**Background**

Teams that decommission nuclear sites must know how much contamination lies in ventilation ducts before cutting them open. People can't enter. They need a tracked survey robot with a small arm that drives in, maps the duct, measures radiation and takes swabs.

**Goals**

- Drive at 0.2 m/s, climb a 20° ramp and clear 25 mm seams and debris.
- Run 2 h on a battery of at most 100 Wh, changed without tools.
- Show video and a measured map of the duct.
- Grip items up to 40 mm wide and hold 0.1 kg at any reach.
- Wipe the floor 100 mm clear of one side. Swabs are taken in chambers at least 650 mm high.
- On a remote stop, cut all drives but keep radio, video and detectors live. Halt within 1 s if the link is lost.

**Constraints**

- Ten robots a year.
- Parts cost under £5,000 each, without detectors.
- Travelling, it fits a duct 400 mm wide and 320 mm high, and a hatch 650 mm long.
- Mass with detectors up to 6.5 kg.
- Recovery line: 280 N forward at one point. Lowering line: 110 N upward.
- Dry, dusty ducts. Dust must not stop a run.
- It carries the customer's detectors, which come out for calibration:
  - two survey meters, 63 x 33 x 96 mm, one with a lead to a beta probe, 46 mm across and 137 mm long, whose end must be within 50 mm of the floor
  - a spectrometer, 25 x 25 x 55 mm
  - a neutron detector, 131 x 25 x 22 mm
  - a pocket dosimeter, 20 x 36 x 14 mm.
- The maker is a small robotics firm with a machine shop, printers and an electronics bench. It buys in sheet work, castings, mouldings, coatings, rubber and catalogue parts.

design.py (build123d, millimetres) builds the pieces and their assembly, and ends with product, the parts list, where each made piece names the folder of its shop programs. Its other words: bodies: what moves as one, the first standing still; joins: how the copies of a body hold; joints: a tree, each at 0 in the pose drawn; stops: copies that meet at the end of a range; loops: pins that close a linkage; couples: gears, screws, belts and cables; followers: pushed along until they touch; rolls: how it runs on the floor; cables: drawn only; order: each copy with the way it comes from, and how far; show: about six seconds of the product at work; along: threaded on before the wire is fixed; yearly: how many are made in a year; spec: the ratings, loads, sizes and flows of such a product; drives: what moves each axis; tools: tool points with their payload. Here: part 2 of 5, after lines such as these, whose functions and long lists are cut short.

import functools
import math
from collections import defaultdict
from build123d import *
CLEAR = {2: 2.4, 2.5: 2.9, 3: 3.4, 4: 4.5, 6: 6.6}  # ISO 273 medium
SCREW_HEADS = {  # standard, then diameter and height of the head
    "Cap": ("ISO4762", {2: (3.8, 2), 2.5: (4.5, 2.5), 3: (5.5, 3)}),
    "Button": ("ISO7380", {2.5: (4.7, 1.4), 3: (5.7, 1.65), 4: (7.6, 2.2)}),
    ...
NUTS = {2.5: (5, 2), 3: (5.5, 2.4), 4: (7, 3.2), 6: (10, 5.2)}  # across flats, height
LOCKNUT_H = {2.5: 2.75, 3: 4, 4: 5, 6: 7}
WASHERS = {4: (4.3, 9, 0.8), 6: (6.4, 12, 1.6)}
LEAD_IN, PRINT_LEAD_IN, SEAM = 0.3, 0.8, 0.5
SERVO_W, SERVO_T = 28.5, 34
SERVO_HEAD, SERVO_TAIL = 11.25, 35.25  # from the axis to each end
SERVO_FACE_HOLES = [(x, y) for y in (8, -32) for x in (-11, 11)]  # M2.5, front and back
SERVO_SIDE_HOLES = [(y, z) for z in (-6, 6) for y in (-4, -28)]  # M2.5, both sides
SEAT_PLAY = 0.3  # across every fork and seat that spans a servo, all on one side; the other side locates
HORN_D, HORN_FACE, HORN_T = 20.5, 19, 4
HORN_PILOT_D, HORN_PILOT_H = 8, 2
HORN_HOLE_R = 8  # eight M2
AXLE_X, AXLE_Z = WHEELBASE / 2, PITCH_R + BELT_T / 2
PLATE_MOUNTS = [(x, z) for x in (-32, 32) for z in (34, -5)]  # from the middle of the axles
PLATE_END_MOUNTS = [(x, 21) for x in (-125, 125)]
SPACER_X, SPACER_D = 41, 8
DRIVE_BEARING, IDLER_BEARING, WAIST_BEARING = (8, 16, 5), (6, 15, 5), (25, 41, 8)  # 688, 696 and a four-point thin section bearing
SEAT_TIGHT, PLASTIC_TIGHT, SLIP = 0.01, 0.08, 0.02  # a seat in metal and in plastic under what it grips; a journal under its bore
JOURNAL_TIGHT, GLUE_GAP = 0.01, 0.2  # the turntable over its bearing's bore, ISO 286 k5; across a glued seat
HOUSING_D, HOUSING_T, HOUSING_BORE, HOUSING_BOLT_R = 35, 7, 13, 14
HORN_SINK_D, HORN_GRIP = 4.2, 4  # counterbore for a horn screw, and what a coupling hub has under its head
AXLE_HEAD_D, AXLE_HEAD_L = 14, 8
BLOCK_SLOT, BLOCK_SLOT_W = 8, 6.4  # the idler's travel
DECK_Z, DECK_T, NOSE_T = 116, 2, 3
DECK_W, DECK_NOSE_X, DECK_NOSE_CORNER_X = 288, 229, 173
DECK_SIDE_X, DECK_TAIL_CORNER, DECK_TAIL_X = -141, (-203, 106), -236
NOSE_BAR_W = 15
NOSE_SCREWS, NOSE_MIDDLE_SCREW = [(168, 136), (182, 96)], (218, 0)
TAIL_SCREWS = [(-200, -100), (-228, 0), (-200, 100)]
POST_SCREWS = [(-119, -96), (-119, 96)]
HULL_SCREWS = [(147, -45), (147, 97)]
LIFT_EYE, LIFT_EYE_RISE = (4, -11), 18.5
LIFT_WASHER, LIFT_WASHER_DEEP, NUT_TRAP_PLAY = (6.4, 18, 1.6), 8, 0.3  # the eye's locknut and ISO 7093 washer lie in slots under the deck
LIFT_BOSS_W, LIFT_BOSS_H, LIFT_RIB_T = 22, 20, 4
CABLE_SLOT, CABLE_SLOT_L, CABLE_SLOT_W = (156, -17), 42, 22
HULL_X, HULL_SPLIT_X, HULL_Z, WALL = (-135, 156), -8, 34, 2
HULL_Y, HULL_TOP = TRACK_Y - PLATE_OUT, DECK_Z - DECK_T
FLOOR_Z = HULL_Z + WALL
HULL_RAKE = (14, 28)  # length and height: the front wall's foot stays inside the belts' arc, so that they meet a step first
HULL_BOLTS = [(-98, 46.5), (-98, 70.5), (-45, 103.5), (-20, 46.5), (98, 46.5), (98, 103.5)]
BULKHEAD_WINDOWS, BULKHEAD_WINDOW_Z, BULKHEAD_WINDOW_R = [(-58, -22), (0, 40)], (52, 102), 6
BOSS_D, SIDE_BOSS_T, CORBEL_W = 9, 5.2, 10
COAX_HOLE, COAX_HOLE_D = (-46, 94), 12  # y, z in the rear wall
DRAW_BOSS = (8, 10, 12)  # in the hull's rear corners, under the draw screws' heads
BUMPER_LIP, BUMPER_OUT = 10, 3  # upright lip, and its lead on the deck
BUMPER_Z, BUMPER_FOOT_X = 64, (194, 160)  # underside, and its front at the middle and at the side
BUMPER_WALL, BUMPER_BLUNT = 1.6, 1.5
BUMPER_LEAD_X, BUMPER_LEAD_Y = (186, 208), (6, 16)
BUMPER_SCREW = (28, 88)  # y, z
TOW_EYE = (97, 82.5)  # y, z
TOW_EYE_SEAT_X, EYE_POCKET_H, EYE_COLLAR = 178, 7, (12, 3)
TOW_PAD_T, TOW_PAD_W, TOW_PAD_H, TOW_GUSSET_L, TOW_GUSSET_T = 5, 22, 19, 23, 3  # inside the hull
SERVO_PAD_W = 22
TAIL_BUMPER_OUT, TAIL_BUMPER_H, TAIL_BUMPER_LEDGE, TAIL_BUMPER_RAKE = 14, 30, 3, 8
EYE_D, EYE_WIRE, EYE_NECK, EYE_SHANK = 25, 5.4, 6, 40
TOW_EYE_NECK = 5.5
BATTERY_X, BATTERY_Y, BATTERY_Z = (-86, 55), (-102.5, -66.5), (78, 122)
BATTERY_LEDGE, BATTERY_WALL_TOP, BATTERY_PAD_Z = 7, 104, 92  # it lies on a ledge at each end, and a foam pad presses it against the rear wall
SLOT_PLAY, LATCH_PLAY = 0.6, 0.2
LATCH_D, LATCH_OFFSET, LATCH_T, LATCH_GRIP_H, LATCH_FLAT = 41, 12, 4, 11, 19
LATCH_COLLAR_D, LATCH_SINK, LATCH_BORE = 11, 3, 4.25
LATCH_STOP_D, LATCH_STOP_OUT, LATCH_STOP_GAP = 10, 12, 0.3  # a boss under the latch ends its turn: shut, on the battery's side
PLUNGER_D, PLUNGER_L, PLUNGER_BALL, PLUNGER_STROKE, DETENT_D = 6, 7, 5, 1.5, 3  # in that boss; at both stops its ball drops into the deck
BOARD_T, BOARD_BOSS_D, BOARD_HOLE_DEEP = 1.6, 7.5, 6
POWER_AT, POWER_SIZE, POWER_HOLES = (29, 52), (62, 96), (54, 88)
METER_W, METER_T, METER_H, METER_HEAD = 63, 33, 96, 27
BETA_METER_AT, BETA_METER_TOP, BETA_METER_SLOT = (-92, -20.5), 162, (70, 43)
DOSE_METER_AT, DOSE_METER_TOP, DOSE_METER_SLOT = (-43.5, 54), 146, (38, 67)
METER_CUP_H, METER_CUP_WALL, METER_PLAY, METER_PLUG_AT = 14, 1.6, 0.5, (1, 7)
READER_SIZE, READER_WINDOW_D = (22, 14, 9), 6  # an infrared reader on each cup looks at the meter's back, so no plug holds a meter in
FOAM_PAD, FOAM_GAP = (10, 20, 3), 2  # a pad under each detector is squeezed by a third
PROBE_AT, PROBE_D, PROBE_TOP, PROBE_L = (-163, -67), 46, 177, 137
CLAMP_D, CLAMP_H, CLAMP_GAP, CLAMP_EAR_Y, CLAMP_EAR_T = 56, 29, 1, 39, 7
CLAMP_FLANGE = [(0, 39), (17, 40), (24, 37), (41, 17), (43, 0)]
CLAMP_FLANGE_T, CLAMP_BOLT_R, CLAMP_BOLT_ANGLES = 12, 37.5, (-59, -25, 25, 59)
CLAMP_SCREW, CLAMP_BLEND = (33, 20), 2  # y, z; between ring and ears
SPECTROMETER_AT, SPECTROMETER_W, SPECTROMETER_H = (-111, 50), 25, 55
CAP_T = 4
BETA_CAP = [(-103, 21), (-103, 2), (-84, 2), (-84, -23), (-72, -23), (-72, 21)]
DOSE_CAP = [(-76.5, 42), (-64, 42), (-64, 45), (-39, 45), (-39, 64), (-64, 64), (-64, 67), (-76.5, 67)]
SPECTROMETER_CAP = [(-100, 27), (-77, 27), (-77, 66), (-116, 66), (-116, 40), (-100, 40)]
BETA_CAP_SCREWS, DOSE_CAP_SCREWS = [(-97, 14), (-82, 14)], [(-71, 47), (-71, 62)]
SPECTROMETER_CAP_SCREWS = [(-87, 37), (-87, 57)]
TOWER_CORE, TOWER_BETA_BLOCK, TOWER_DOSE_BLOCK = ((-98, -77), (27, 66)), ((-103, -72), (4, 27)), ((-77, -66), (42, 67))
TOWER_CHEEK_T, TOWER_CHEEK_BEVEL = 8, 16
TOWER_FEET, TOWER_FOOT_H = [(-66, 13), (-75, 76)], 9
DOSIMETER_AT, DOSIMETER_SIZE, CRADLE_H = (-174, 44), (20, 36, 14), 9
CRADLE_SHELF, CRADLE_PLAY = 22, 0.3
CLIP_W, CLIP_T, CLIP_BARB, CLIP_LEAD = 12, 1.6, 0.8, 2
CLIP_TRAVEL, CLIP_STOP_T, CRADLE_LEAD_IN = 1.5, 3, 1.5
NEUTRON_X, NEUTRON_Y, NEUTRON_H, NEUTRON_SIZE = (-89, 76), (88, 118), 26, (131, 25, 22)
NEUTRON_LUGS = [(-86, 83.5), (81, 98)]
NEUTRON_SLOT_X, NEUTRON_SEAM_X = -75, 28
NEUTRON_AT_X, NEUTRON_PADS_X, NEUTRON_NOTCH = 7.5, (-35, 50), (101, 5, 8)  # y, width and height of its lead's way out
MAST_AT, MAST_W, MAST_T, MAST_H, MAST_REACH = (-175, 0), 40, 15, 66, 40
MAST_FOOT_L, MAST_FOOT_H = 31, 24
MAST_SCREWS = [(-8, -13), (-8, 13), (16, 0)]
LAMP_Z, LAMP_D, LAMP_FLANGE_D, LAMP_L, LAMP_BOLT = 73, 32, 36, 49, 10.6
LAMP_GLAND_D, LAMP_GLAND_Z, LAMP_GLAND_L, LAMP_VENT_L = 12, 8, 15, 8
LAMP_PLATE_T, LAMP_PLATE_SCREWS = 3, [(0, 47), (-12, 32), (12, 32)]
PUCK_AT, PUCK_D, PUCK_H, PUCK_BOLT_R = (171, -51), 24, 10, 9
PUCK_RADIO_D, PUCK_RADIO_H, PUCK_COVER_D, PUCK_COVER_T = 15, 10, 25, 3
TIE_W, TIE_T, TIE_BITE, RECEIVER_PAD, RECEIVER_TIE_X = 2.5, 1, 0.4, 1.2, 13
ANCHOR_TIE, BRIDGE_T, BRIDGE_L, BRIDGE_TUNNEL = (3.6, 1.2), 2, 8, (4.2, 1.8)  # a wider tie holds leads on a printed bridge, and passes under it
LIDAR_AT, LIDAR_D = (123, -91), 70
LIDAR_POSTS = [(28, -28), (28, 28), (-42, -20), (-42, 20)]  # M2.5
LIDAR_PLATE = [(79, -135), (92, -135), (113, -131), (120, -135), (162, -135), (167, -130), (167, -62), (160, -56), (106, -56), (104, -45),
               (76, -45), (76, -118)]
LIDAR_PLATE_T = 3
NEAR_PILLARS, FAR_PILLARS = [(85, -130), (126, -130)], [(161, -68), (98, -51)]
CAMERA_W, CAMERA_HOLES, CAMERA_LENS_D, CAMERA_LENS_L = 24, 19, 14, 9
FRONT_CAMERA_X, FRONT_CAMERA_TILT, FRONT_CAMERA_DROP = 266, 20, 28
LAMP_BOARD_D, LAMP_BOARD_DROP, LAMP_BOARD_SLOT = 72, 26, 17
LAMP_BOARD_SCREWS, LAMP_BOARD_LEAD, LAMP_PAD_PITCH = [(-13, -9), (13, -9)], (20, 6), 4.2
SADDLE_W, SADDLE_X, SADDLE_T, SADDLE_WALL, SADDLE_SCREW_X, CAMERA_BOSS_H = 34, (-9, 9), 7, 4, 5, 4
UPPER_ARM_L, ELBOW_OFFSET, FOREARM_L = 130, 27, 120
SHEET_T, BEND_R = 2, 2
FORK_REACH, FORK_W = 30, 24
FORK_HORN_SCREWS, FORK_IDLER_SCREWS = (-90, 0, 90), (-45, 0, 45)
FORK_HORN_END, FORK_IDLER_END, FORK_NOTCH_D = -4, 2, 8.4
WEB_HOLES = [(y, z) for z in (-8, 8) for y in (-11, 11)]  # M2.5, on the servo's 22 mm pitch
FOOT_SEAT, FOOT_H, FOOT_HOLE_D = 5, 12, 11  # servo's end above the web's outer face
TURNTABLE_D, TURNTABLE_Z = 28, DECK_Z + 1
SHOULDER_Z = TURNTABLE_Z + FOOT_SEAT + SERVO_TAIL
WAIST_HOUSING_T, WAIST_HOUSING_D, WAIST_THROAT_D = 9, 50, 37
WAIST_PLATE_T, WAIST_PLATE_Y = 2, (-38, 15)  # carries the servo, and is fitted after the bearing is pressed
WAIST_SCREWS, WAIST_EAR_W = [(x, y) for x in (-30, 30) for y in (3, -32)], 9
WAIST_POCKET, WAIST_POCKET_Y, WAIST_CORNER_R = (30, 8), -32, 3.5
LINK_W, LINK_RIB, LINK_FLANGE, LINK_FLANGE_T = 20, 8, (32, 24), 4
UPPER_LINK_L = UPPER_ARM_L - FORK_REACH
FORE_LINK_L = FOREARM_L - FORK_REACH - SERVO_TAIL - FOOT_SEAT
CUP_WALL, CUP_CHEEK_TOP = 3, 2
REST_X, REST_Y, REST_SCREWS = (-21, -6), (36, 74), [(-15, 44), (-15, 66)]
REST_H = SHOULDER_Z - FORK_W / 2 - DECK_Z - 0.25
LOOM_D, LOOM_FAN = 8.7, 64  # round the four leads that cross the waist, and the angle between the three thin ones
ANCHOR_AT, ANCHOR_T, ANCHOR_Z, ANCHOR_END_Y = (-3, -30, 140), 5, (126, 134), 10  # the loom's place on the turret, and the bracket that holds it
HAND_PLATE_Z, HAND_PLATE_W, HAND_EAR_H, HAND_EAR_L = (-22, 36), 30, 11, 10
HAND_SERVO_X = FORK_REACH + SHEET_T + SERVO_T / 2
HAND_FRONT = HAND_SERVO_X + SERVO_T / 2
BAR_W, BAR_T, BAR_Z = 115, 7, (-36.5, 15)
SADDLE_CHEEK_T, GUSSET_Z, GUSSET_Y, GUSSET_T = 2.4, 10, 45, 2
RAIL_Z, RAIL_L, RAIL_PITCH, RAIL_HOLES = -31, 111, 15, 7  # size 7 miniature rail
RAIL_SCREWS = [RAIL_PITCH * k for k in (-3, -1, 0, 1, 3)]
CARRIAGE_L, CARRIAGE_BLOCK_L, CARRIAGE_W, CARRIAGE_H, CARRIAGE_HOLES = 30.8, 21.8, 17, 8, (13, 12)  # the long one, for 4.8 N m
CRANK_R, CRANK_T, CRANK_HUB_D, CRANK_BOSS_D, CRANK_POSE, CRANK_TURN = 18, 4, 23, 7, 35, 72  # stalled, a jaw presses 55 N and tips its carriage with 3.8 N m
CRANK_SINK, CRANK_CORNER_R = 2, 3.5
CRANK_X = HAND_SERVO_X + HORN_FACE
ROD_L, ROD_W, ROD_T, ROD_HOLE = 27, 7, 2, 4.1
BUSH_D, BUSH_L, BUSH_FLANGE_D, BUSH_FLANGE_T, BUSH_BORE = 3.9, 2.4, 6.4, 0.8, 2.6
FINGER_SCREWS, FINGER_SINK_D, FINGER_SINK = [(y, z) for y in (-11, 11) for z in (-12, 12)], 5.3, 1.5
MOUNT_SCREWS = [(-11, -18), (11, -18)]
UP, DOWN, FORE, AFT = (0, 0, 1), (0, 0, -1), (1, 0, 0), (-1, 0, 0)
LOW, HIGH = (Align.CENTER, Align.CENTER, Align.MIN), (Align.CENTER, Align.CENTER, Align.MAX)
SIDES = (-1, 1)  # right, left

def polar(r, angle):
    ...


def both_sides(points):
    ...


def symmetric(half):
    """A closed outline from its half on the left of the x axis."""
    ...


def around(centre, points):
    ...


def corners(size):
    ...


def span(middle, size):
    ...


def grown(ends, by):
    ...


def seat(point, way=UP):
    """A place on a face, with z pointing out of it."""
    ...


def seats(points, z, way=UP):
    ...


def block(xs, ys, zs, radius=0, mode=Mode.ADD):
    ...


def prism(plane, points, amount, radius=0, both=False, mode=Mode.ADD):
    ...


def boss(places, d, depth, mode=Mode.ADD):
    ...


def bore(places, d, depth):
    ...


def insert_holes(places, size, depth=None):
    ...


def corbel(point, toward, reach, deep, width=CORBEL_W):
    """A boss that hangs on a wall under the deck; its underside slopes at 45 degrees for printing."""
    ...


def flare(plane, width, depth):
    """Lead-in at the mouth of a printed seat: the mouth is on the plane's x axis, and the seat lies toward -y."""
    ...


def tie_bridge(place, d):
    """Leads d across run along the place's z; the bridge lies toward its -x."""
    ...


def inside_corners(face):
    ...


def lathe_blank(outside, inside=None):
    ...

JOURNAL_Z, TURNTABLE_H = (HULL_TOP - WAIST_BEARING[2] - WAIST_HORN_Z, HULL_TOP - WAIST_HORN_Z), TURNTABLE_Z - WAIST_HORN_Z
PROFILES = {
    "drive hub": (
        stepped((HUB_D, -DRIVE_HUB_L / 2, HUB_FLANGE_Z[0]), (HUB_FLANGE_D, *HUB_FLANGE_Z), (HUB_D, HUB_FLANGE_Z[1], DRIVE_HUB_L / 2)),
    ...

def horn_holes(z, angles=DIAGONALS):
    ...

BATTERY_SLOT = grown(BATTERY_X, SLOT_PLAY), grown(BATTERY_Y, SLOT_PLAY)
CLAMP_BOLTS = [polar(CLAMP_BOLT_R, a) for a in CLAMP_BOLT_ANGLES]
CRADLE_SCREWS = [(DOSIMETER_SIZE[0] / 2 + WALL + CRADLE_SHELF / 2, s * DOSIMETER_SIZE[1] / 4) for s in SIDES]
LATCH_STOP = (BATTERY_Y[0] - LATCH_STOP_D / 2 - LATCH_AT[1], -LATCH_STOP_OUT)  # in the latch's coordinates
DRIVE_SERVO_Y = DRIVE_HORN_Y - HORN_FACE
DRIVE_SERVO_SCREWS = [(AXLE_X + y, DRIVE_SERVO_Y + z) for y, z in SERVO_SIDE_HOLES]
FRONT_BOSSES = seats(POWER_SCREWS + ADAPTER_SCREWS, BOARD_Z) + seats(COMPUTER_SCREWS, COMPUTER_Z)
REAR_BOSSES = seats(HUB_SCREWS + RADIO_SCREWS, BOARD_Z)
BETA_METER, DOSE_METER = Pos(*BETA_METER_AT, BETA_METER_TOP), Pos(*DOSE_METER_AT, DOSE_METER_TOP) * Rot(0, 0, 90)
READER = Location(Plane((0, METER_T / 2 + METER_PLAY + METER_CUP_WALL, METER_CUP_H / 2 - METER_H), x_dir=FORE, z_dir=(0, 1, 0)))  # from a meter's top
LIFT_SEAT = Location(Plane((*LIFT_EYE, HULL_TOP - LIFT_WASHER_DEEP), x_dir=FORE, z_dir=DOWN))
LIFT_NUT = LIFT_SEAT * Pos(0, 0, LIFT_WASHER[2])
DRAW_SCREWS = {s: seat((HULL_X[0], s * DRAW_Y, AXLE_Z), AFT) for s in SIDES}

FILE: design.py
def side_seats(points, s):
    """Places on the hull's side, from the middle of the axles."""
    return [seat((x, s * HULL_Y, AXLE_Z + z), (0, s, 0)) for x, z in points]


def side_mounts(xs):
    return [(x, z) for x, z in PLATE_MOUNTS + PLATE_END_MOUNTS if xs[0] < x < xs[1]]


def battery_end(x, way):
    """An end wall for the battery, which lies that way from it on a ledge and between two cheeks."""
    ledge, far = x + way * BATTERY_LEDGE, BATTERY_SLOT[1][1] + 2 * WALL
    side = [(x - way * WALL, FLOOR_Z), (x, FLOOR_Z), (x, BATTERY_Z[0] - WALL - BATTERY_LEDGE), (ledge, BATTERY_Z[0] - WALL), (ledge, BATTERY_WALL_TOP),
            (x - way * WALL, BATTERY_WALL_TOP)]
    prism(Plane.XZ.offset(-far), side, HULL_Y + far)
    block((x, ledge), BATTERY_SLOT[1], (BATTERY_Z[0], HULL_TOP), mode=Mode.SUBTRACT)
    prism(Plane.XZ.offset(-far), [(x, BATTERY_WALL_TOP - 4), (x, BATTERY_WALL_TOP), (x - way, BATTERY_WALL_TOP)], HULL_Y - WALL + far, mode=Mode.SUBTRACT)


def hull_tub(xs, bosses):
    """What both halves have: walls, bulkhead, bosses for the track plates and for the boards."""
    ys = span(0, 2 * HULL_Y)
    block(xs, ys, (HULL_Z, HULL_TOP))
    block(grown(xs, -WALL), grown(ys, -WALL), (FLOOR_Z, HULL_TOP), radius=3, mode=Mode.SUBTRACT)
    for s in SIDES:
        boss(side_seats(side_mounts(xs), s), BOSS_D, SIDE_BOSS_T)
        insert_holes(side_seats(side_mounts(xs), s), 3, SIDE_BOSS_T)
        bore(side_seats([(x, 0) for x in (-SPACER_X, SPACER_X) if xs[0] < x < xs[1]], s), 7, SIDE_BOSS_T)  # heads of the spacers' screws
    block(*BATTERY_SLOT, (BATTERY_Z[0], HULL_TOP), mode=Mode.SUBTRACT)
    low, high = BULKHEAD_WINDOW_Z
    for y0, y1 in BULKHEAD_WINDOWS:  # gabled, to print without support
        eaves = high - (y1 - y0) / 2
        prism(Plane.YZ.offset(HULL_SPLIT_X), [(y0, low), (y1, low), (y1, eaves), ((y0 + y1) / 2, high), (y0, eaves)], WALL,
              radius=BULKHEAD_WINDOW_R, both=True, mode=Mode.SUBTRACT)
    bore([seat((HULL_SPLIT_X + WALL, y, z), FORE) for y, z in HULL_BOLTS], CLEAR[3], 2 * WALL)
    for place in bosses:
        boss([place], BOARD_BOSS_D, place.position.Z - FLOOR_Z)
    insert_holes(bosses, 2.5, BOARD_HOLE_DEEP)


def meter_cup(middle, size, top):
    xs, ys, bottom = span(middle[0], size[0] + 2 * METER_PLAY), span(middle[1], size[1] + 2 * METER_PLAY), top - METER_H
    block(grown(xs, METER_CUP_WALL), grown(ys, METER_CUP_WALL), (FLOOR_Z, bottom + METER_CUP_H), radius=3)
    block(xs, ys, (FLOOR_Z, bottom + METER_CUP_H), mode=Mode.SUBTRACT)
    pier = [span(c, FOAM_PAD[0] if side == METER_W else side + 2 * METER_PLAY) for c, side in zip(middle, size)]
    block(*pier, (FLOOR_Z, bottom - FOAM_GAP))  # carries the foam pad that presses the meter against its cap


def lengthwise(part):
    """A piece that spans the robot has its long side on its own x axis, as it lies on the printer's bed."""
    with BuildPart() as laid:
        add(part, rotation=(0, 0, -90))
    return laid.part


def make_rear_hull():
    with BuildPart() as hull:
        hull_tub((HULL_X[0], HULL_SPLIT_X), REAR_BOSSES)
        battery_end(BATTERY_X[0], 1)
        meter_cup(BETA_METER_AT, (METER_W, METER_T), BETA_METER_TOP)
        meter_cup(DOSE_METER_AT, (METER_T, METER_W), DOSE_METER_TOP)
        bore([meter * READER for meter in (BETA_METER, DOSE_METER)], READER_WINDOW_D, METER_CUP_WALL)
        for x, y in POST_SCREWS:
            corbel((x, y), (0, math.copysign(1, y), 0), HULL_Y - WALL - abs(y), 8)
        insert_holes(seats(POST_SCREWS, HULL_TOP), 3)
        (x0, x1), (low, high), (long, wide, tall) = span(-AXLE_X, AXLE_HEAD_D + BLOCK_SLOT + 2), span(AXLE_Z, AXLE_HEAD_D + 3), DRAW_BOSS
        for s in SIDES:  # a gabled window for the idler axle's head, and a boss for its draw screw
            prism(Plane.XZ.offset(s * HULL_Y), [(x0, low), (x1, low), (x1, high), (-AXLE_X, high + x1 + AXLE_X), (x0, high)], WALL,
                  both=True, mode=Mode.SUBTRACT)
            block((HULL_X[0], HULL_X[0] + long), (s * (HULL_Y - wide), s * HULL_Y), (FLOOR_Z, AXLE_Z + tall / 2))
        bore(DRAW_SCREWS.values(), CLEAR[3], long)
        bore([seat((HULL_X[0], *COAX_HOLE), AFT)], COAX_HOLE_D, WALL)
    return lengthwise(hull.part)


def make_front_hull():
    with BuildPart() as hull:
        hull_tub((HULL_SPLIT_X, HULL_X[1]), FRONT_BOSSES)
        battery_end(BATTERY_X[1] + FOAM_GAP, -1)
        front, side, (low, high) = HULL_X[1] - WALL, HULL_Y - WALL, span(TOW_EYE[1], TOW_PAD_H)
        for s in SIDES:
            # The servo's pad runs into two walls, which take its torque
            block((AXLE_X - SERVO_TAIL, front + 1), (s * (DRIVE_SERVO_Y - SERVO_PAD_W / 2), s * (side + 1)), (FLOOR_Z, AXLE_Z - SERVO_W / 2))
            bore(side_seats([(AXLE_X, 0)], s), HOUSING_D, 2 * WALL)  # passes the coupling's hub and the screws of the bearing housing
            # The tow eye's pad hangs on two gussets, which lead the pull into the side wall
            block((front - TOW_PAD_T, front), (s * (side - TOW_PAD_W), s * side), (low, high))
            gusset = [(front, side), (front, side - TOW_PAD_W), (front - TOW_PAD_T, side - TOW_PAD_W), (front - TOW_GUSSET_L, side - WALL),
                      (front - TOW_GUSSET_L, side)]
            for z in (low - TOW_GUSSET_T, high):
                prism(Plane.XY.offset(z), [(x, s * y) for x, y in gusset], TOW_GUSSET_T)
            bore([seat((HULL_X[1], s * TOW_EYE[0], TOW_EYE[1]), FORE)], CLEAR[6], WALL + TOW_PAD_T)
            bore([seat((HULL_X[1], s * BUMPER_SCREW[0], BUMPER_SCREW[1]), FORE)], CLEAR[3], WALL)
        bore(seats(both_sides(DRIVE_SERVO_SCREWS), HULL_Z, DOWN), CLEAR[2.5], AXLE_Z - HULL_Z)
        for x, y in HULL_SCREWS:
            corbel((x, y), FORE, HULL_X[1] - WALL - x, 8)
        insert_holes(seats(HULL_SCREWS, HULL_TOP), 3)
        corbel(LIFT_EYE, AFT, LIFT_EYE[0] - HULL_SPLIT_X - WALL, LIFT_BOSS_H, LIFT_BOSS_W)
        block((HULL_SPLIT_X + WALL, LIFT_EYE[0]), span(LIFT_EYE[1], LIFT_RIB_T), (FLOOR_Z, HULL_TOP))  # leads the eye's pull down to the floor
        bore(seats([LIFT_EYE], HULL_TOP), CLEAR[6], EYE_SHANK - LIFT_EYE_RISE)
        flats, nut_h, washer_d, washer_t = (size + NUT_TRAP_PLAY for size in (NUTS[6][0], LOCKNUT_H[6], *LIFT_WASHER[1:]))
        with BuildSketch(Plane(LIFT_SEAT)) as slot:
            Circle(washer_d / 2)
            Rectangle(LIFT_BOSS_W, washer_d, align=(Align.MIN, Align.CENTER))
        extrude(slot.sketch, amount=washer_t, mode=Mode.SUBTRACT)
        prism(Plane(LIFT_NUT), symmetric([(-flats / math.sqrt(3), 0), (-flats / math.sqrt(12), flats / 2), (LIFT_BOSS_W, flats / 2)]), nut_h,
              mode=Mode.SUBTRACT)
        rake = [(HULL_X[1] - HULL_RAKE[0], HULL_Z), (HULL_X[1], HULL_Z), (HULL_X[1], HULL_Z + HULL_RAKE[1])]
        back, up = (WALL * math.hypot(*HULL_RAKE) / size for size in reversed(HULL_RAKE))
        prism(Plane.XZ, [(rake[0][0] - back, HULL_Z), rake[1], (HULL_X[1], rake[2][1] + up)], HULL_Y, both=True)  # the raked wall runs into floor and front wall
        prism(Plane.XZ, rake, HULL_Y, both=True, mode=Mode.SUBTRACT)
        block(span(HULL_X[1], 2 * WALL), span(CABLE_SLOT[1], CABLE_SLOT_W), (HULL_TOP - 16, HULL_TOP), mode=Mode.SUBTRACT)  # under the deck's cable slot
    return lengthwise(hull.part)


def plough(wall=0):
    """Half of the plough, so far inside its faces: an upright lip, and two raked facets under it."""
    tip, corner = (Vector(x + BUMPER_OUT, y, HULL_TOP - BUMPER_LIP) for x, y in ((DECK_NOSE_X, 0), (DECK_NOSE_CORNER_X, DECK_W / 2)))
    keel, heel = Vector(BUMPER_FOOT_X[0], 0, BUMPER_Z), Vector(BUMPER_FOOT_X[1], DECK_W / 2, BUMPER_Z)
    block((HULL_X[1] + wall, tip.X - BUMPER_BLUNT - wall), (wall, DECK_W / 2 - wall), (BUMPER_Z + wall, HULL_TOP))
    for a, b in ((corner, corner + UP), (heel, corner), (keel, heel)):
        split(bisect_by=Plane(tip, z_dir=(a - tip).cross(b - tip)).offset(-wall), keep=Keep.BOTTOM)


def make_left_bumper():
    eye = seat((TOW_EYE_SEAT_X, *TOW_EYE), FORE)
    with BuildPart() as bumper:
        plough()
        with BuildPart(mode=Mode.SUBTRACT):  # the hollow, less its bosses
            plough(BUMPER_WALL)
            bore(seats(NOSE_SCREWS, HULL_TOP), BOSS_D + 1, HULL_TOP - BUMPER_Z)
            for y, z, x, w, high in ((*TOW_EYE, DECK_NOSE_X, EYE_D + 6, EYE_POCKET_H + 1.5), (*BUMPER_SCREW, HULL_X[1] + 9, BOSS_D, BOSS_D / 2)):
                block((HULL_X[1], x), span(y, w), (BUMPER_Z, z + high), mode=Mode.SUBTRACT)
        bore([seat((TOW_EYE_SEAT_X + TOW_EYE_NECK + EYE_D / 2, TOW_EYE[0], TOW_EYE[1] + EYE_POCKET_H / 2))], EYE_D + 2, EYE_POCKET_H)  # the eye lies half sunk
        block((TOW_EYE_SEAT_X, DECK_NOSE_X), span(TOW_EYE[0], EYE_COLLAR[0] + 1),
              (BUMPER_Z, TOW_EYE[1] + (EYE_COLLAR[0] + 1) / 2), mode=Mode.SUBTRACT)  # seat of its collar
        bore([eye], CLEAR[6], TOW_EYE_SEAT_X - HULL_X[1])
        insert_holes(seats(NOSE_SCREWS, HULL_TOP), 3)
        insert_holes([seat((HULL_X[1], *BUMPER_SCREW), AFT)], 3)
        bore([seat((*NOSE_MIDDLE_SCREW, HULL_TOP))], 10, 7)  # room for the middle nut
        block(span(HULL_X[1], 2 * WALL), span(-CABLE_SLOT[1], CABLE_SLOT_W), (HULL_TOP - 16, HULL_TOP), mode=Mode.SUBTRACT)
        block((NOSE_MIDDLE_SCREW[0], DECK_NOSE_X + BUMPER_OUT), BUMPER_LEAD_Y, (HULL_TOP - 7, HULL_TOP), mode=Mode.SUBTRACT)  # way out for the camera's lead
        block(BUMPER_LEAD_X, span(0, 2 * WALL), (HULL_TOP - BUMPER_LIP, HULL_TOP), mode=Mode.SUBTRACT)  # and across from the other half
    return bumper.part


def make_right_bumper():
    with BuildPart() as bumper:
        add(mirror(make_left_bumper(), about=Plane.XZ, mode=Mode.PRIVATE))
    return bumper.part


def tail_plan(z, outside, inside):
    """A chevron along the deck's tail, so far outside and inside its edge."""
    (x, y), tip = DECK_TAIL_CORNER, DECK_TAIL_X
    with BuildSketch(Plane.XY.offset(z)) as plan:
        Polygon(*symmetric([(tip + inside, 0), (x + inside, y + 1), (x - outside, y + 1), (tip - outside, 0)]), align=None)
    return plan.sketch


def make_rear_bumper():
    with BuildPart() as bumper:
        loft([tail_plan(HULL_TOP - TAIL_BUMPER_H, 0, TAIL_BUMPER_LEDGE), tail_plan(DECK_Z - TAIL_BUMPER_RAKE, TAIL_BUMPER_OUT, TAIL_BUMPER_LEDGE),
              tail_plan(HULL_TOP, 0, TAIL_BUMPER_LEDGE)], ruled=True)
        with BuildPart():  # pads for the screws, which run back into the wall
            for x, y in TAIL_SCREWS:
                block((DECK_TAIL_X, x + BOSS_D / 2 + 1), span(y, BOSS_D + 2), (HULL_TOP - TAIL_BUMPER_H, HULL_TOP), radius=2)
            extrude(tail_plan(HULL_TOP, -1, 20), amount=TAIL_BUMPER_H, dir=DOWN, mode=Mode.INTERSECT)
        insert_holes(seats(TAIL_SCREWS, HULL_TOP), 3)
    return lengthwise(bumper.part)


# ---- On the deck
LATCH_Z = DECK_Z + NUTS[4][1] + WASHERS[4][2]  # it rides on a washer, on the nut of its stud
LATCH_RISE = BATTERY_Z[1] - LATCH_Z + LATCH_PLAY
PLUNGER = seat((*LATCH_STOP, DECK_Z + LATCH_STOP_GAP - LATCH_Z), DOWN)


def make_battery_latch():
    """An eccentric turn-button; its origin is the pivot's foot."""
    with BuildPart() as latch:
        with Locations((LATCH_OFFSET, 0, LATCH_RISE)):
            Cylinder(LATCH_D / 2, LATCH_GRIP_H, align=LOW)
        block((LATCH_OFFSET - 2, LATCH_D), span(0, LATCH_D), (LATCH_RISE + LATCH_T, LATCH_RISE + LATCH_GRIP_H), mode=Mode.SUBTRACT)
        block((-LATCH_D, LATCH_OFFSET - LATCH_FLAT), span(0, LATCH_D), (0, LATCH_RISE + LATCH_GRIP_H), mode=Mode.SUBTRACT)
        Cylinder(LATCH_COLLAR_D / 2, LATCH_RISE, align=LOW)
        boss([PLUNGER], LATCH_STOP_D, PLUNGER_L)
        bore([PLUNGER], PLUNGER_D + GLUE_GAP, PLUNGER_L + GLUE_GAP)  # the plunger is glued in flush
        with Locations((0, 0, LATCH_RISE + LATCH_GRIP_H)):
            CounterBoreHole(LATCH_BORE / 2, WASHERS[4][1] / 2 + 0.3, LATCH_SINK)
    return latch.part


def clamp_half(s):
    """Half a ring with its ears, on the side s of the slit."""
    with BuildSketch() as ring:
        Circle(CLAMP_D / 2)
        Rectangle(2 * CLAMP_EAR_T + CLAMP_GAP, 2 * CLAMP_EAR_Y)
        fillet(inside_corners(ring.face()), CLAMP_BLEND)
    extrude(ring.sketch, amount=CLAMP_H)
    if s > 0:
        prism(Plane.XY, symmetric(CLAMP_FLANGE), CLAMP_FLANGE_T)
    block((s * CLAMP_GAP / 2, -s * CLAMP_D), span(0, 2 * CLAMP_D), (0, CLAMP_H), mode=Mode.SUBTRACT)
    bore([seat((0, 0, CLAMP_H))], PROBE_D, CLAMP_H)


def clamp_screws(x):
    return [seat((x, s * CLAMP_SCREW[0], CLAMP_SCREW[1]), FORE) for s in SIDES]


def make_probe_clamp():
    with BuildPart() as clamp:
        clamp_half(1)
        bore(clamp_screws(CLAMP_GAP / 2 + CLAMP_EAR_T), CLEAR[3], CLAMP_EAR_T)
        bore(seats(CLAMP_BOLTS, CLAMP_FLANGE_T), CLEAR[3], CLAMP_FLANGE_T)
    return clamp.part


def make_probe_strap():
    with BuildPart() as strap:
        clamp_half(-1)
        bore(clamp_screws(-CLAMP_GAP / 2), CLEAR[3], CLAMP_EAR_T)
    return strap.part


CAPS = {  # outline, screws, height of the underside above the deck
    "beta": (BETA_CAP, BETA_CAP_SCREWS, BETA_METER_TOP - DECK_Z),
    "dose": (DOSE_CAP, DOSE_CAP_SCREWS, DOSE_METER_TOP - DECK_Z),
    "spectrometer": (SPECTROMETER_CAP, SPECTROMETER_CAP_SCREWS, FOAM_GAP + SPECTROMETER_H),
}


def cheek(ends, height):
    return [(ends[0], 0), (ends[1], 0), (ends[1], height - TOWER_CHEEK_BEVEL), (ends[1] - TOWER_CHEEK_BEVEL, height),
            (ends[0] + TOWER_CHEEK_BEVEL, height), (ends[0], height - TOWER_CHEEK_BEVEL)]


def make_detector_tower():
    """Backs two upright meters and the spectrometer, and carries their caps."""
    beta_h, dose_h, core_h = (cap[2] for cap in CAPS.values())
    beta_back, dose_back = BETA_METER_AT[1] + METER_T / 2 + METER_PLAY, DOSE_METER_AT[0] - METER_T / 2 - METER_PLAY
    pocket = [span(c, SPECTROMETER_W + 2 * METER_PLAY) for c in SPECTROMETER_AT]
    with BuildPart() as tower:
        block(*TOWER_CORE, (0, core_h))
        block(*TOWER_BETA_BLOCK, (0, beta_h))
        block(*TOWER_DOSE_BLOCK, (0, dose_h))
        prism(Plane.XZ.offset(-beta_back), cheek(span(BETA_METER_AT[0], METER_W), beta_h), -TOWER_CHEEK_T)
        prism(Plane.YZ.offset(dose_back), cheek(span(DOSE_METER_AT[1], METER_W), dose_h), -TOWER_CHEEK_T)
        block((TOWER_CORE[0][1] - 3, dose_back), (beta_back, TOWER_FEET[1][1] + 5), (0, TOWER_FOOT_H))
        block(*[grown(p, WALL) for p in pocket], (0, TOWER_FOOT_H))
        block(*pocket, (0, core_h), mode=Mode.SUBTRACT)
        for (xs, ys), height in ((TOWER_CORE, core_h), (TOWER_BETA_BLOCK, beta_h)):  # gabled hollows, open below
            (x0, x1), (y0, y1), ridge = grown(xs, -WALL - 0.4), grown(ys, -WALL), height - 9
            eaves = ridge - (x1 - x0) / 2
            prism(Plane.XZ.offset(-y1), [(x0, 0), (x1, 0), (x1, eaves), ((x0 + x1) / 2, ridge), (x0, eaves)], y1 - y0, mode=Mode.SUBTRACT)
        for _, screws, height in CAPS.values():
            insert_holes(seats(screws, height), 3)
        bore(seats(TOWER_FEET, TOWER_FOOT_H), CLEAR[3], TOWER_FOOT_H)
    return tower.part


def make_cap(name):
    outline, screws, _ = CAPS[name]
    with BuildPart() as cap:
        prism(Plane.XY, outline, CAP_T, radius=1.4)
        chamfer(cap.edges().group_by(Axis.Z)[-1], 0.6)
        with Locations(*seats(screws, CAP_T)):
            CounterSinkHole(CLEAR[3] / 2, SCREW_HEADS["Countersunk"][1][3][0] / 2, counter_sink_angle=90)  # ISO 10642 M3
    return cap.part


def make_beta_cap():
    return make_cap("beta")


def make_dose_cap():
    return make_cap("dose")


def make_spectrometer_cap():
    return make_cap("spectrometer")


def make_dosimeter_cradle():
    xs, ys, top = span(0, DOSIMETER_SIZE[0] + 2 * CRADLE_PLAY), span(0, DOSIMETER_SIZE[1] + 2 * CRADLE_PLAY), WALL + DOSIMETER_SIZE[2] + CRADLE_PLAY
    with BuildPart() as cradle:
        block(grown(xs, WALL), grown(ys, WALL), (0, CRADLE_H))
        prism(Plane.XZ, [(xs[1], 0), (xs[1] + CRADLE_SHELF, 0), (xs[1] + CRADLE_SHELF, CRADLE_H), (xs[1] + CRADLE_SHELF / 2, DOSIMETER_SIZE[2]),
                         (xs[1] + CRADLE_LEAD_IN, DOSIMETER_SIZE[2]), (xs[1], DOSIMETER_SIZE[2] - CRADLE_LEAD_IN)],
              ys[1] + WALL, both=True)
        block(xs, ys, (WALL, top), mode=Mode.SUBTRACT)
        block((xs[0] - WALL, xs[0]), span(0, CLIP_W + 2), (WALL, top), mode=Mode.SUBTRACT)
        tip, back = xs[0] + CRADLE_PLAY + CLIP_BARB, xs[0] - CLIP_T  # a clip snaps over the dosimeter, and a thumb bends it back
        prism(Plane.XZ, [(back, 0), (xs[0], 0), (xs[0], top), (tip, top), (tip, top + 0.4), (xs[0], top + 0.4 + CLIP_LEAD),
                         (back, top + 0.4 + CLIP_LEAD)], CLIP_W / 2, both=True)
        stop = back - CLIP_TRAVEL  # a post ends its travel before it yields
        block((stop - CLIP_STOP_T, back), span(0, CLIP_W), (0, WALL))
        block((stop - CLIP_STOP_T, stop), span(0, CLIP_W), (0, top + 0.4))
        insert_holes(seats(CRADLE_SCREWS, 0, DOWN), 3)
    return cradle.part


def make_neutron_cover():
    xs, ys = NEUTRON_X, NEUTRON_Y
    with BuildPart() as cover:
        block(xs, ys, (0, NEUTRON_H), radius=6)
        (near_x, near_y), (far_x, far_y) = NEUTRON_LUGS
        block(span(near_x, BOSS_D), (near_y - BOSS_D / 2 - 1, ys[0] + WALL), (0, TOWER_FOOT_H))
        block((xs[1] - WALL, far_x + BOSS_D / 2), span(far_y, BOSS_D), (0, TOWER_FOOT_H))
        start, roof = NEUTRON_AT_X - NEUTRON_SIZE[0] / 2 - METER_PLAY, FOAM_GAP + NEUTRON_SIZE[2]
        block((start, start + NEUTRON_SIZE[0] + 2 * METER_PLAY), span(sum(ys) / 2, NEUTRON_SIZE[1] + 2 * METER_PLAY), (0, roof), mode=Mode.SUBTRACT)
        block((xs[0] + WALL, start + WALL), grown(ys, -WALL - 2), (0, roof), radius=2, mode=Mode.SUBTRACT)  # room for its lead's bend
        block((xs[0], xs[0] + 2 * WALL), span(*NEUTRON_NOTCH[:2]), (0, NEUTRON_NOTCH[2]), mode=Mode.SUBTRACT)
        block(span(NEUTRON_SLOT_X, 2.5), grown(ys, -4), (0, NEUTRON_H), mode=Mode.SUBTRACT)  # strap slot
        with BuildPart(mode=Mode.SUBTRACT):
            block(span(NEUTRON_SEAM_X, 2 * SEAM), ys, (0, NEUTRON_H))
            block(span(NEUTRON_SEAM_X, 2 * SEAM), grown(ys, -0.4), (0, NEUTRON_H - 0.4), mode=Mode.SUBTRACT)
        bore(seats(NEUTRON_LUGS, TOWER_FOOT_H), CLEAR[3], TOWER_FOOT_H)
    return cover.part


def lamp_plate_seats(x):
    return [seat((x, y, z), FORE) for y, z in LAMP_PLATE_SCREWS]

def make_lamp_mast():
    """Its origin is the foot of the face that carries the lamp plate."""
    brow = MAST_H - 10
    with BuildPart() as mast:
        with BuildSketch(Plane.XZ) as side:
            Polygon((-MAST_T, 0), (MAST_FOOT_L, 0), (MAST_FOOT_L, MAST_FOOT_H), (0, MAST_FOOT_H), (0, MAST_H),
                    (-MAST_REACH, MAST_H), (-MAST_REACH, brow),
                    (-MAST_T, brow - MAST_REACH + MAST_T), align=None)
            fillet(side.vertices().group_by(Axis.X)[-1].sort_by(Axis.Y)[-1], MAST_FOOT_H - 4)
        extrude(amount=MAST_W / 2, both=True)
        bore([seat((0, 0, LAMP_Z), FORE)], LAMP_FLANGE_D + 0.6, MAST_REACH)  # the lamp's cradle
        prism(Plane.XZ, [(-MAST_T + 6, 9), (-MAST_T + 6, MAST_H), (-MAST_REACH + 3, MAST_H), (-MAST_REACH + 3, brow),
                         (-MAST_T + 2, brow - MAST_REACH + MAST_T + 1), (-MAST_T + 2, 9)],
              MAST_W / 2 - 3, both=True, mode=Mode.SUBTRACT)
        insert_holes(lamp_plate_seats(0), 3)
        insert_holes(seats(MAST_SCREWS, 0, DOWN), 3)
    return mast.part


LAMP_BOLTS = corners((2 * LAMP_BOLT, 2 * LAMP_BOLT))


def make_lamp_plate():
    """Flat, with x across the robot and y up; its origin is on the lamp's axis."""
    with BuildPart() as plate:
        with BuildSketch():
            Circle(MAST_W / 2)
            Rectangle(MAST_W, LAMP_Z - MAST_FOOT_H - 0.5, align=(Align.CENTER, Align.MAX))
            with Locations(*LAMP_BOLTS, *around((0, -LAMP_Z), LAMP_PLATE_SCREWS)):
                Circle(CLEAR[3] / 2, mode=Mode.SUBTRACT)
            with Locations((0, -LAMP_GLAND_Z), (0, LAMP_GLAND_Z)):
                Circle(LAMP_GLAND_D / 2 + 0.3, mode=Mode.SUBTRACT)
        extrude(amount=LAMP_PLATE_T)
    return plate.part


def make_scanner_plate():
    with BuildPart() as plate:
        prism(Plane.XY, LIDAR_PLATE, LIDAR_PLATE_T, radius=2)
        bore(seats(NEAR_PILLARS + FAR_PILLARS, LIDAR_PLATE_T), CLEAR[3], LIDAR_PLATE_T)
        bore(seats(around(LIDAR_AT, LIDAR_POSTS), LIDAR_PLATE_T), CLEAR[2.5], LIDAR_PLATE_T)
    return plate.part


PUCK_BOLTS = [polar(PUCK_BOLT_R, a) for a in (-50, 70, 190)]


def make_puck_base():
    with BuildPart() as base:
        Cylinder(PUCK_D / 2, PUCK_H, align=LOW)
        chamfer(base.edges().group_by(Axis.Z)[-1], 0.5)
        insert_holes(seats(PUCK_BOLTS, PUCK_H), 2)
        insert_holes([seat((0, 0, 0), DOWN)], 3)
    return base.part


def make_puck_cover():
    with BuildPart() as cover:
        Cylinder(PUCK_COVER_D / 2, PUCK_COVER_T, align=LOW)
        Hole(3)
        bore(seats(PUCK_BOLTS, PUCK_COVER_T), CLEAR[2], PUCK_COVER_T)
    return cover.part


def make_arm_rest():
    with BuildPart() as rest:
        block(REST_X, REST_Y, (0, REST_H), radius=1)
        for z in (3, 7, 11):  # grooves on the front
            prism(Plane.XZ.offset(-REST_Y[0] - 2), [(REST_X[1], z - 1), (REST_X[1] - 1, z), (REST_X[1], z + 1)],
                  REST_Y[0] - REST_Y[1] + 4, mode=Mode.SUBTRACT)
        block(grown(REST_X, -WALL - 1), grown(REST_Y, -WALL - 1), (10, REST_H), mode=Mode.SUBTRACT)
        insert_holes(seats(REST_SCREWS, 0, DOWN), 3)
    return rest.part


CAMERA_SCREWS = [(s * CAMERA_HOLES / 2, s * CAMERA_HOLES / 2) for s in SIDES]
LENS_FRAME = Pos(FRONT_CAMERA_X, 0, DECK_Z + NOSE_T) * Rot(0, FRONT_CAMERA_TILT, 0)  # x looks ahead and down


def make_camera_saddle():
    """Hangs under the nose bar, which keys it; its origin is on the bar's top."""
    tilt, foot = Rot(0, FRONT_CAMERA_TILT, 0), -FRONT_CAMERA_DROP - CAMERA_W / 2 - 1
    with BuildPart() as saddle:
        prism(Plane(tilt * Plane.YZ.location),
              [(y, z) for z, y in symmetric([(-2, SADDLE_W / 2), (-16, SADDLE_W / 2), (foot, CAMERA_W / 2 + 1)])], -SADDLE_WALL)
        block(SADDLE_X, span(0, NOSE_BAR_W + 1.6), (-NOSE_T - SADDLE_T, -NOSE_T))
        block(grown(SADDLE_X, 1), span(0, NOSE_BAR_W + 0.3), (-NOSE_T, NOSE_T), mode=Mode.SUBTRACT)
        bore([tilt * seat((0, 0, -FRONT_CAMERA_DROP), FORE)], CAMERA_LENS_D + 1, SADDLE_WALL)
        bore([seat((SADDLE_SCREW_X, 0, -NOSE_T))], CLEAR[3], SADDLE_T)
        insert_holes([tilt * seat((0, y, z), FORE) for y, z in LAMP_BOARD_SCREWS + around((0, -FRONT_CAMERA_DROP), CAMERA_SCREWS)], 2, SADDLE_WALL)
    return saddle.part


def make_lamp_board():
    """A ring of LEDs round the front camera; x across, y up, its origin on the lens."""
    with BuildPart() as board:
        with BuildSketch():
            with Locations((0, FRONT_CAMERA_DROP - LAMP_BOARD_DROP)):
                Circle(LAMP_BOARD_D / 2)
            with Locations((0, FRONT_CAMERA_DROP + 1.5)):  # it straddles the nose bar and the lens
                RectangleRounded(LAMP_BOARD_SLOT, LAMP_BOARD_D, 1, align=(Align.CENTER, Align.MAX), mode=Mode.SUBTRACT)
            with Locations(*around((0, FRONT_CAMERA_DROP), LAMP_BOARD_SCREWS)):
                Circle(2.2 / 2, mode=Mode.SUBTRACT)
        extrude(amount=BOARD_T)
    return board.part


def make_power_board():
    with BuildPart() as board:
        with BuildSketch():
            Rectangle(*POWER_SIZE)
            with Locations(*corners(POWER_HOLES)):
                Circle(2.7 / 2, mode=Mode.SUBTRACT)
        extrude(amount=BOARD_T)
    return board.part


# ---- Arm
def make_waist_housing():
    """Hangs under the deck, which traps the bearing on its shoulder; it is open below, so that both rings can be reached."""
    with BuildPart() as housing:
        with BuildSketch() as plan:
            Circle(WAIST_HOUSING_D / 2)
            with Locations((0, WAIST_SCREWS[0][1])):
                SlotCenterToCenter(2 * WAIST_SCREWS[-1][0], WAIST_EAR_W)
            with Locations((0, WAIST_POCKET_Y / 2)):
                Rectangle(WAIST_HOUSING_D, -WAIST_POCKET_Y)
            with Locations((0, WAIST_POCKET_Y)):
                SlotOverall(2 * WAIST_SCREWS[-1][0] + WAIST_EAR_W, WAIST_POCKET[1] + 2 * WALL)
            fillet(inside_corners(plan.face()), WAIST_CORNER_R)
        extrude(amount=WAIST_HOUSING_T)
        bore([seat((0, 0, WAIST_HOUSING_T))], WAIST_BEARING[1] - SEAT_TIGHT, WAIST_BEARING[2])
        Hole(WAIST_THROAT_D / 2)
        block(span(0, WAIST_POCKET[0]), span(WAIST_POCKET_Y, WAIST_POCKET[1]), (0, WAIST_HOUSING_T), radius=WAIST_CORNER_R,
              mode=Mode.SUBTRACT)  # room for the heads of two servo screws
        bore(seats(WAIST_SCREWS, WAIST_HOUSING_T), 3, WAIST_HOUSING_T)
    return housing.part


def make_waist_plate():
    """Carries the waist servo under the housing; its origin is on the servo's face."""
    with BuildPart() as plate:
        block(span(0, 2 * WAIST_SCREWS[-1][0] + WAIST_EAR_W), WAIST_PLATE_Y, (0, WAIST_PLATE_T), radius=WAIST_EAR_W / 2)
        Hole((HORN_D + 1) / 2)
        bore(seats(WAIST_SCREWS, WAIST_PLATE_T), CLEAR[3], WAIST_PLATE_T)
        bore(seats(SERVO_FACE_HOLES[2:], WAIST_PLATE_T), CLEAR[2.5], WAIST_PLATE_T)
        with Locations(*seats(SERVO_FACE_HOLES[:2], WAIST_PLATE_T)):  # flush, under the bearing
            CounterSinkHole(CLEAR[2.5] / 2, SCREW_HEADS["Countersunk"][1][2.5][0] / 2, WAIST_PLATE_T, 90)  # ISO 10642 M2.5
    return plate.part


def make_turntable():
    with BuildPart() as table:
        lathe_blank(*PROFILES["turntable"])
        bore(horn_holes(TURNTABLE_H), CLEAR[2], TURNTABLE_H)
    return table.part


def channel(plane, inside, legs, width):
    """A U bent from sheet: the web's outer face on the plane's x axis, the legs rising along its y."""
    for wide, floor, radius, mode in ((inside + 2 * SHEET_T, 0, BEND_R + SHEET_T, Mode.ADD), (inside, SHEET_T, BEND_R, Mode.SUBTRACT)):
        with BuildSketch(plane) as section:
            with Locations((0, floor)):
                Rectangle(wide, legs - floor, align=(Align.CENTER, Align.MIN))
            fillet(section.vertices().group_by(Axis.Y)[0], radius)
        extrude(section.sketch, amount=width / 2, both=True, mode=mode)


def fork_cheek(end):
    """A cheek's outline from its open end to the web, with x toward the web."""
    with BuildSketch() as outline:
        with Locations((end, 0)):
            Rectangle(FORK_REACH - end, FORK_W, align=(Align.MIN, Align.CENTER))
        fillet(outline.vertices().group_by(Axis.X)[0], 4)
        Circle(FORK_NOTCH_D / 2, mode=Mode.SUBTRACT)
        Rectangle(FORK_W, FORK_NOTCH_D, align=(Align.MAX, Align.CENTER), mode=Mode.SUBTRACT)
    return outline.sketch


FORK_CHEEKS = {-1: (FORK_IDLER_END, FORK_IDLER_SCREWS), 1: (FORK_HORN_END, FORK_HORN_SCREWS)}


def seat_side(s, half):
    """Where a cheek lies on the side s of a servo: hard on it toward +y, and with all the play toward -y."""
    return s * half - (s < 0) * SEAT_PLAY


def fork_screws(s):
    return [seat((x, seat_side(s, HORN_FACE + SHEET_T), z), (0, s, 0)) for x, z in (polar(HORN_HOLE_R, a) for a in FORK_CHEEKS[s][1])]


def web_seats(x, way):
    return [seat((x, y, z), way) for y, z in WEB_HOLES]


def make_fork():
    """Spans a servo's horn (+y) and idler (-y); its origin is on their axis and its web at +x."""
    with BuildPart() as fork:
        channel(Plane((FORK_REACH, -SEAT_PLAY / 2, 0), x_dir=(0, 1, 0), z_dir=UP), 2 * HORN_FACE + SEAT_PLAY, FORK_REACH - FORK_HORN_END, FORK_W)
        with BuildPart(mode=Mode.INTERSECT):
            for s, (end, _) in FORK_CHEEKS.items():
                extrude(Plane.XZ * fork_cheek(end), amount=HORN_FACE + SHEET_T + SEAT_PLAY, dir=(0, s, 0))
        bore(fork_screws(-1) + fork_screws(1), CLEAR[2], SHEET_T)
        bore(web_seats(FORK_REACH, FORE), CLEAR[2.5], SHEET_T)
    return fork.part


def foot_screws(s):
    return [seat((x, seat_side(s, SERVO_T / 2 + SHEET_T), FOOT_SEAT + SERVO_TAIL + y), (0, s, 0)) for x, y in SERVO_FACE_HOLES[2:]]


def make_foot_bracket():
    """Holds a servo by its long end; its origin is the middle of the web's outer face."""
    with BuildPart() as foot:
        channel(Plane.YZ.shift_origin((0, -SEAT_PLAY / 2, 0)), SERVO_T + SEAT_PLAY, FOOT_H, SERVO_W)
        bore(foot_screws(-1) + foot_screws(1), CLEAR[2.5], SHEET_T)
        bore(seats([(z, y) for y, z in WEB_HOLES], SHEET_T), CLEAR[2.5], SHEET_T)
        bore(horn_holes(SHEET_T), CLEAR[2], SHEET_T)
        bore([seat((0, 0, SHEET_T))], FOOT_HOLE_D, SHEET_T)
    return foot.part


LOOM_ANCHOR = Location(Plane(ANCHOR_AT, x_dir=(0, -1, 0), z_dir=UP))
ANCHOR_SCREWS = [seat((-SERVO_W / 2 - ANCHOR_T, z, SHOULDER_Z + y), AFT) for y, z in SERVO_SIDE_HOLES[1::2]]


def make_loom_anchor():
    """Wraps the shoulder servo's rear corner under the fork, and holds the loom upright below the shoulder's axis."""
    (x, y, z), rear, back, grip = ANCHOR_AT, -SERVO_W / 2, -SERVO_T / 2 - SEAT_PLAY, LOOM_D - TIE_BITE
    face, end = y + grip / 2, x + grip / 2
    with BuildPart() as anchor:
        prism(Plane.XY.offset(ANCHOR_Z[0]), [(rear, ANCHOR_END_Y), (rear - ANCHOR_T, ANCHOR_END_Y), (rear - ANCHOR_T, face), (end, face), (end, back),
                                             (rear, back)], ANCHOR_Z[1] - ANCHOR_Z[0])
        fillet(anchor.edges().filter_by(Axis.Z).group_by(Axis.X)[0].sort_by(Axis.Y)[0], ANCHOR_T)
        block(span(x, grip), (face, back), (ANCHOR_Z[1], z + BRIDGE_L / 2))
        block((rear, end), (back - 2 * SHEET_T, back), (ANCHOR_Z[0], TURNTABLE_Z + FOOT_H + SEAT_PLAY),
              mode=Mode.SUBTRACT)  # clears the foot bracket and its screw
        tie_bridge(LOOM_ANCHOR, grip)
        bore(ANCHOR_SCREWS, CLEAR[2.5], ANCHOR_T)
    return anchor.part


def cross_link(length, flanges):
    """A beam of cross section along x, with bolted flanges."""
    with BuildSketch(Plane.YZ) as section:
        RectangleRounded(LINK_W, LINK_RIB, 1.5)
        RectangleRounded(LINK_RIB, LINK_W, 1.5)
    extrude(section.sketch, amount=length)
    for x in flanges:
        with BuildSketch(Plane.YZ.offset(x)) as flange:
            RectangleRounded(*LINK_FLANGE, 3)
        extrude(flange.sketch, amount=LINK_FLANGE_T)
        bore(web_seats(x + LINK_FLANGE_T, FORE), CLEAR[2.5], LINK_FLANGE_T)


def cup_screws(s):
    return [seat((UPPER_LINK_L + x, seat_side(s, SERVO_T / 2 + CUP_WALL), ELBOW_OFFSET + y), (0, s, 0)) for x, y in SERVO_FACE_HOLES[2:]]


def make_upper_link():
    """Ends in a cup that holds the elbow servo upright."""
    xs, floor, inside = span(UPPER_LINK_L, SERVO_W), ELBOW_OFFSET - SERVO_TAIL, SERVO_T + SEAT_PLAY
    with BuildPart() as link:
        cross_link(xs[0] - 1, [0])
        block((xs[0] - LINK_FLANGE_T, xs[1]), span(-SEAT_PLAY / 2, inside + 2 * CUP_WALL), (-FORK_W / 2, CUP_CHEEK_TOP), radius=1)
        block((xs[0] - LINK_FLANGE_T, xs[0]), span(0, SERVO_T), (0, LINK_W / 2))
        block((xs[0] - SEAT_PLAY, xs[1]), span(-SEAT_PLAY / 2, inside), (floor - SEAT_PLAY, LINK_W), mode=Mode.SUBTRACT)
        flare(Plane((UPPER_LINK_L, -SEAT_PLAY / 2, CUP_CHEEK_TOP), x_dir=(0, 1, 0), z_dir=FORE), inside, SERVO_W + 2 * SEAT_PLAY)
        bore(cup_screws(-1) + cup_screws(1), CLEAR[2.5], CUP_WALL)
    return link.part


def make_fore_link():
    with BuildPart() as link:
        cross_link(FORE_LINK_L, [0, FORE_LINK_L - LINK_FLANGE_T])
    return link.part


HAND_SERVO_SCREWS = [(x, -y) for x, y in SERVO_FACE_HOLES]  # y, z; the servo stands with its long end up


def make_hand_plate():
    """Lies between the wrist fork and the gripper servo; two ears, bent back, guide the lead."""
    front = FORK_REACH + SHEET_T
    with BuildPart() as plate:
        channel(Plane((front, 0, HAND_PLATE_Z[1] - HAND_EAR_H / 2), x_dir=(0, 1, 0), z_dir=UP), 2 * HORN_FACE, HAND_EAR_L, HAND_EAR_H)
        block((FORK_REACH, front), span(0, HAND_PLATE_W), HAND_PLATE_Z)
        bore([seat((front, y, z), FORE) for y, z in HAND_SERVO_SCREWS + MOUNT_SCREWS], CLEAR[2.5], SHEET_T)
        with Locations(*web_seats(front, FORE)[2:]):  # flush, behind the servo
            CounterSinkHole(CLEAR[2.5] / 2, SCREW_HEADS["Countersunk"][1][2.5][0] / 2, SHEET_T, 90)  # ISO 10642 M2.5
    return plate.part


def saddle_screws(s):
    return [seat((HAND_SERVO_X + z, seat_side(s, SERVO_W / 2 + SADDLE_CHEEK_T), -y), (0, s, 0)) for y, z in SERVO_SIDE_HOLES[:2]]


def rail_seats(x):
    return [seat((x, y, RAIL_Z), FORE) for y in RAIL_SCREWS]


def make_gripper_frame():
    """Straddles the gripper servo and carries the rail."""
    back, bar_back, cheek_y = HAND_SERVO_X - 10, HAND_FRONT - BAR_T, SERVO_W / 2 + SADDLE_CHEEK_T
    zs = (-SERVO_HEAD - SEAT_PLAY, SERVO_TAIL)
    with BuildPart() as frame:
        prism(Plane.YZ.offset(bar_back), [(s * BAR_W / 2, z) for s, z in ((-1, BAR_Z[0]), (1, BAR_Z[0]), (1, BAR_Z[1]), (-1, BAR_Z[1]))],
              BAR_T, radius=3)
        block((back, HAND_FRONT), span(-SEAT_PLAY / 2, 2 * cheek_y + SEAT_PLAY), (-SERVO_HEAD - SADDLE_CHEEK_T, SERVO_TAIL - 3))
        prism(Plane.XY.offset(GUSSET_Z), symmetric([(back, cheek_y), (bar_back, GUSSET_Y)]), GUSSET_T)
        for s in SIDES:
            block((bar_back + WALL - 0.4, HAND_FRONT), (s * (cheek_y + 1), s * (BAR_W / 2 - 2.5)), (RAIL_Z + 6, BAR_Z[1] - 2.5), mode=Mode.SUBTRACT)
            block((HAND_FRONT, HAND_FRONT + CARRIAGE_H - 1), (s * (RAIL_L / 2 + 0.5), s * BAR_W / 2), (BAR_Z[0] + 3, RAIL_Z + 6))  # keep the carriages on the rail
        block((back, HAND_FRONT), span(-SEAT_PLAY / 2, SERVO_W + SEAT_PLAY), zs, mode=Mode.SUBTRACT)
        flare(Plane((back, -SEAT_PLAY / 2, sum(zs) / 2), x_dir=(0, 1, 0), z_dir=UP), SERVO_W + SEAT_PLAY, zs[1] - zs[0])
        bore(saddle_screws(-1) + saddle_screws(1), CLEAR[2.5], SADDLE_CHEEK_T)
        insert_holes(rail_seats(HAND_FRONT), 2, 5.5)
    return frame.part


def make_crank():
    with BuildPart() as crank:
        with BuildSketch() as plan:
            Circle(CRANK_HUB_D / 2)
            SlotCenterToCenter(2 * CRANK_R, CRANK_BOSS_D)
            fillet(inside_corners(plan.face()), CRANK_CORNER_R)
        extrude(amount=CRANK_T)
        Hole(HORN_PILOT_D / 2)
        with Locations(*horn_holes(CRANK_T)):
            CounterBoreHole(CLEAR[2] / 2, HORN_SINK_D / 2, CRANK_SINK)
        bore(seats([(s * CRANK_R, 0) for s in SIDES], CRANK_T), 2.5, CRANK_T)
    return crank.part


def make_gripper_rod():
    with BuildPart() as rod:
        with BuildSketch():
            with Locations((ROD_L / 2, 0)):
                SlotCenterToCenter(ROD_L, ROD_W + 1)
            with Locations((0, 0), (ROD_L, 0)):
                Circle(ROD_HOLE / 2, mode=Mode.SUBTRACT)
        extrude(amount=ROD_T)
    return rod.part


def make_rod_bush():
    with BuildPart() as bush:
        lathe_blank(*PROFILES["rod bush"])
    return bush.part


SLIDE_PIN_X = CRANK_X + CRANK_T + BUSH_L
SLIDE_SCREW_X = HAND_FRONT + CARRIAGE_H + 4


def carriage_seats(x):
    return [seat((x, y, RAIL_Z + z), FORE) for y, z in corners(CARRIAGE_HOLES)]


def finger_seats(x):
    return [seat((x, y, z), FORE) for y, z in FINGER_SCREWS]
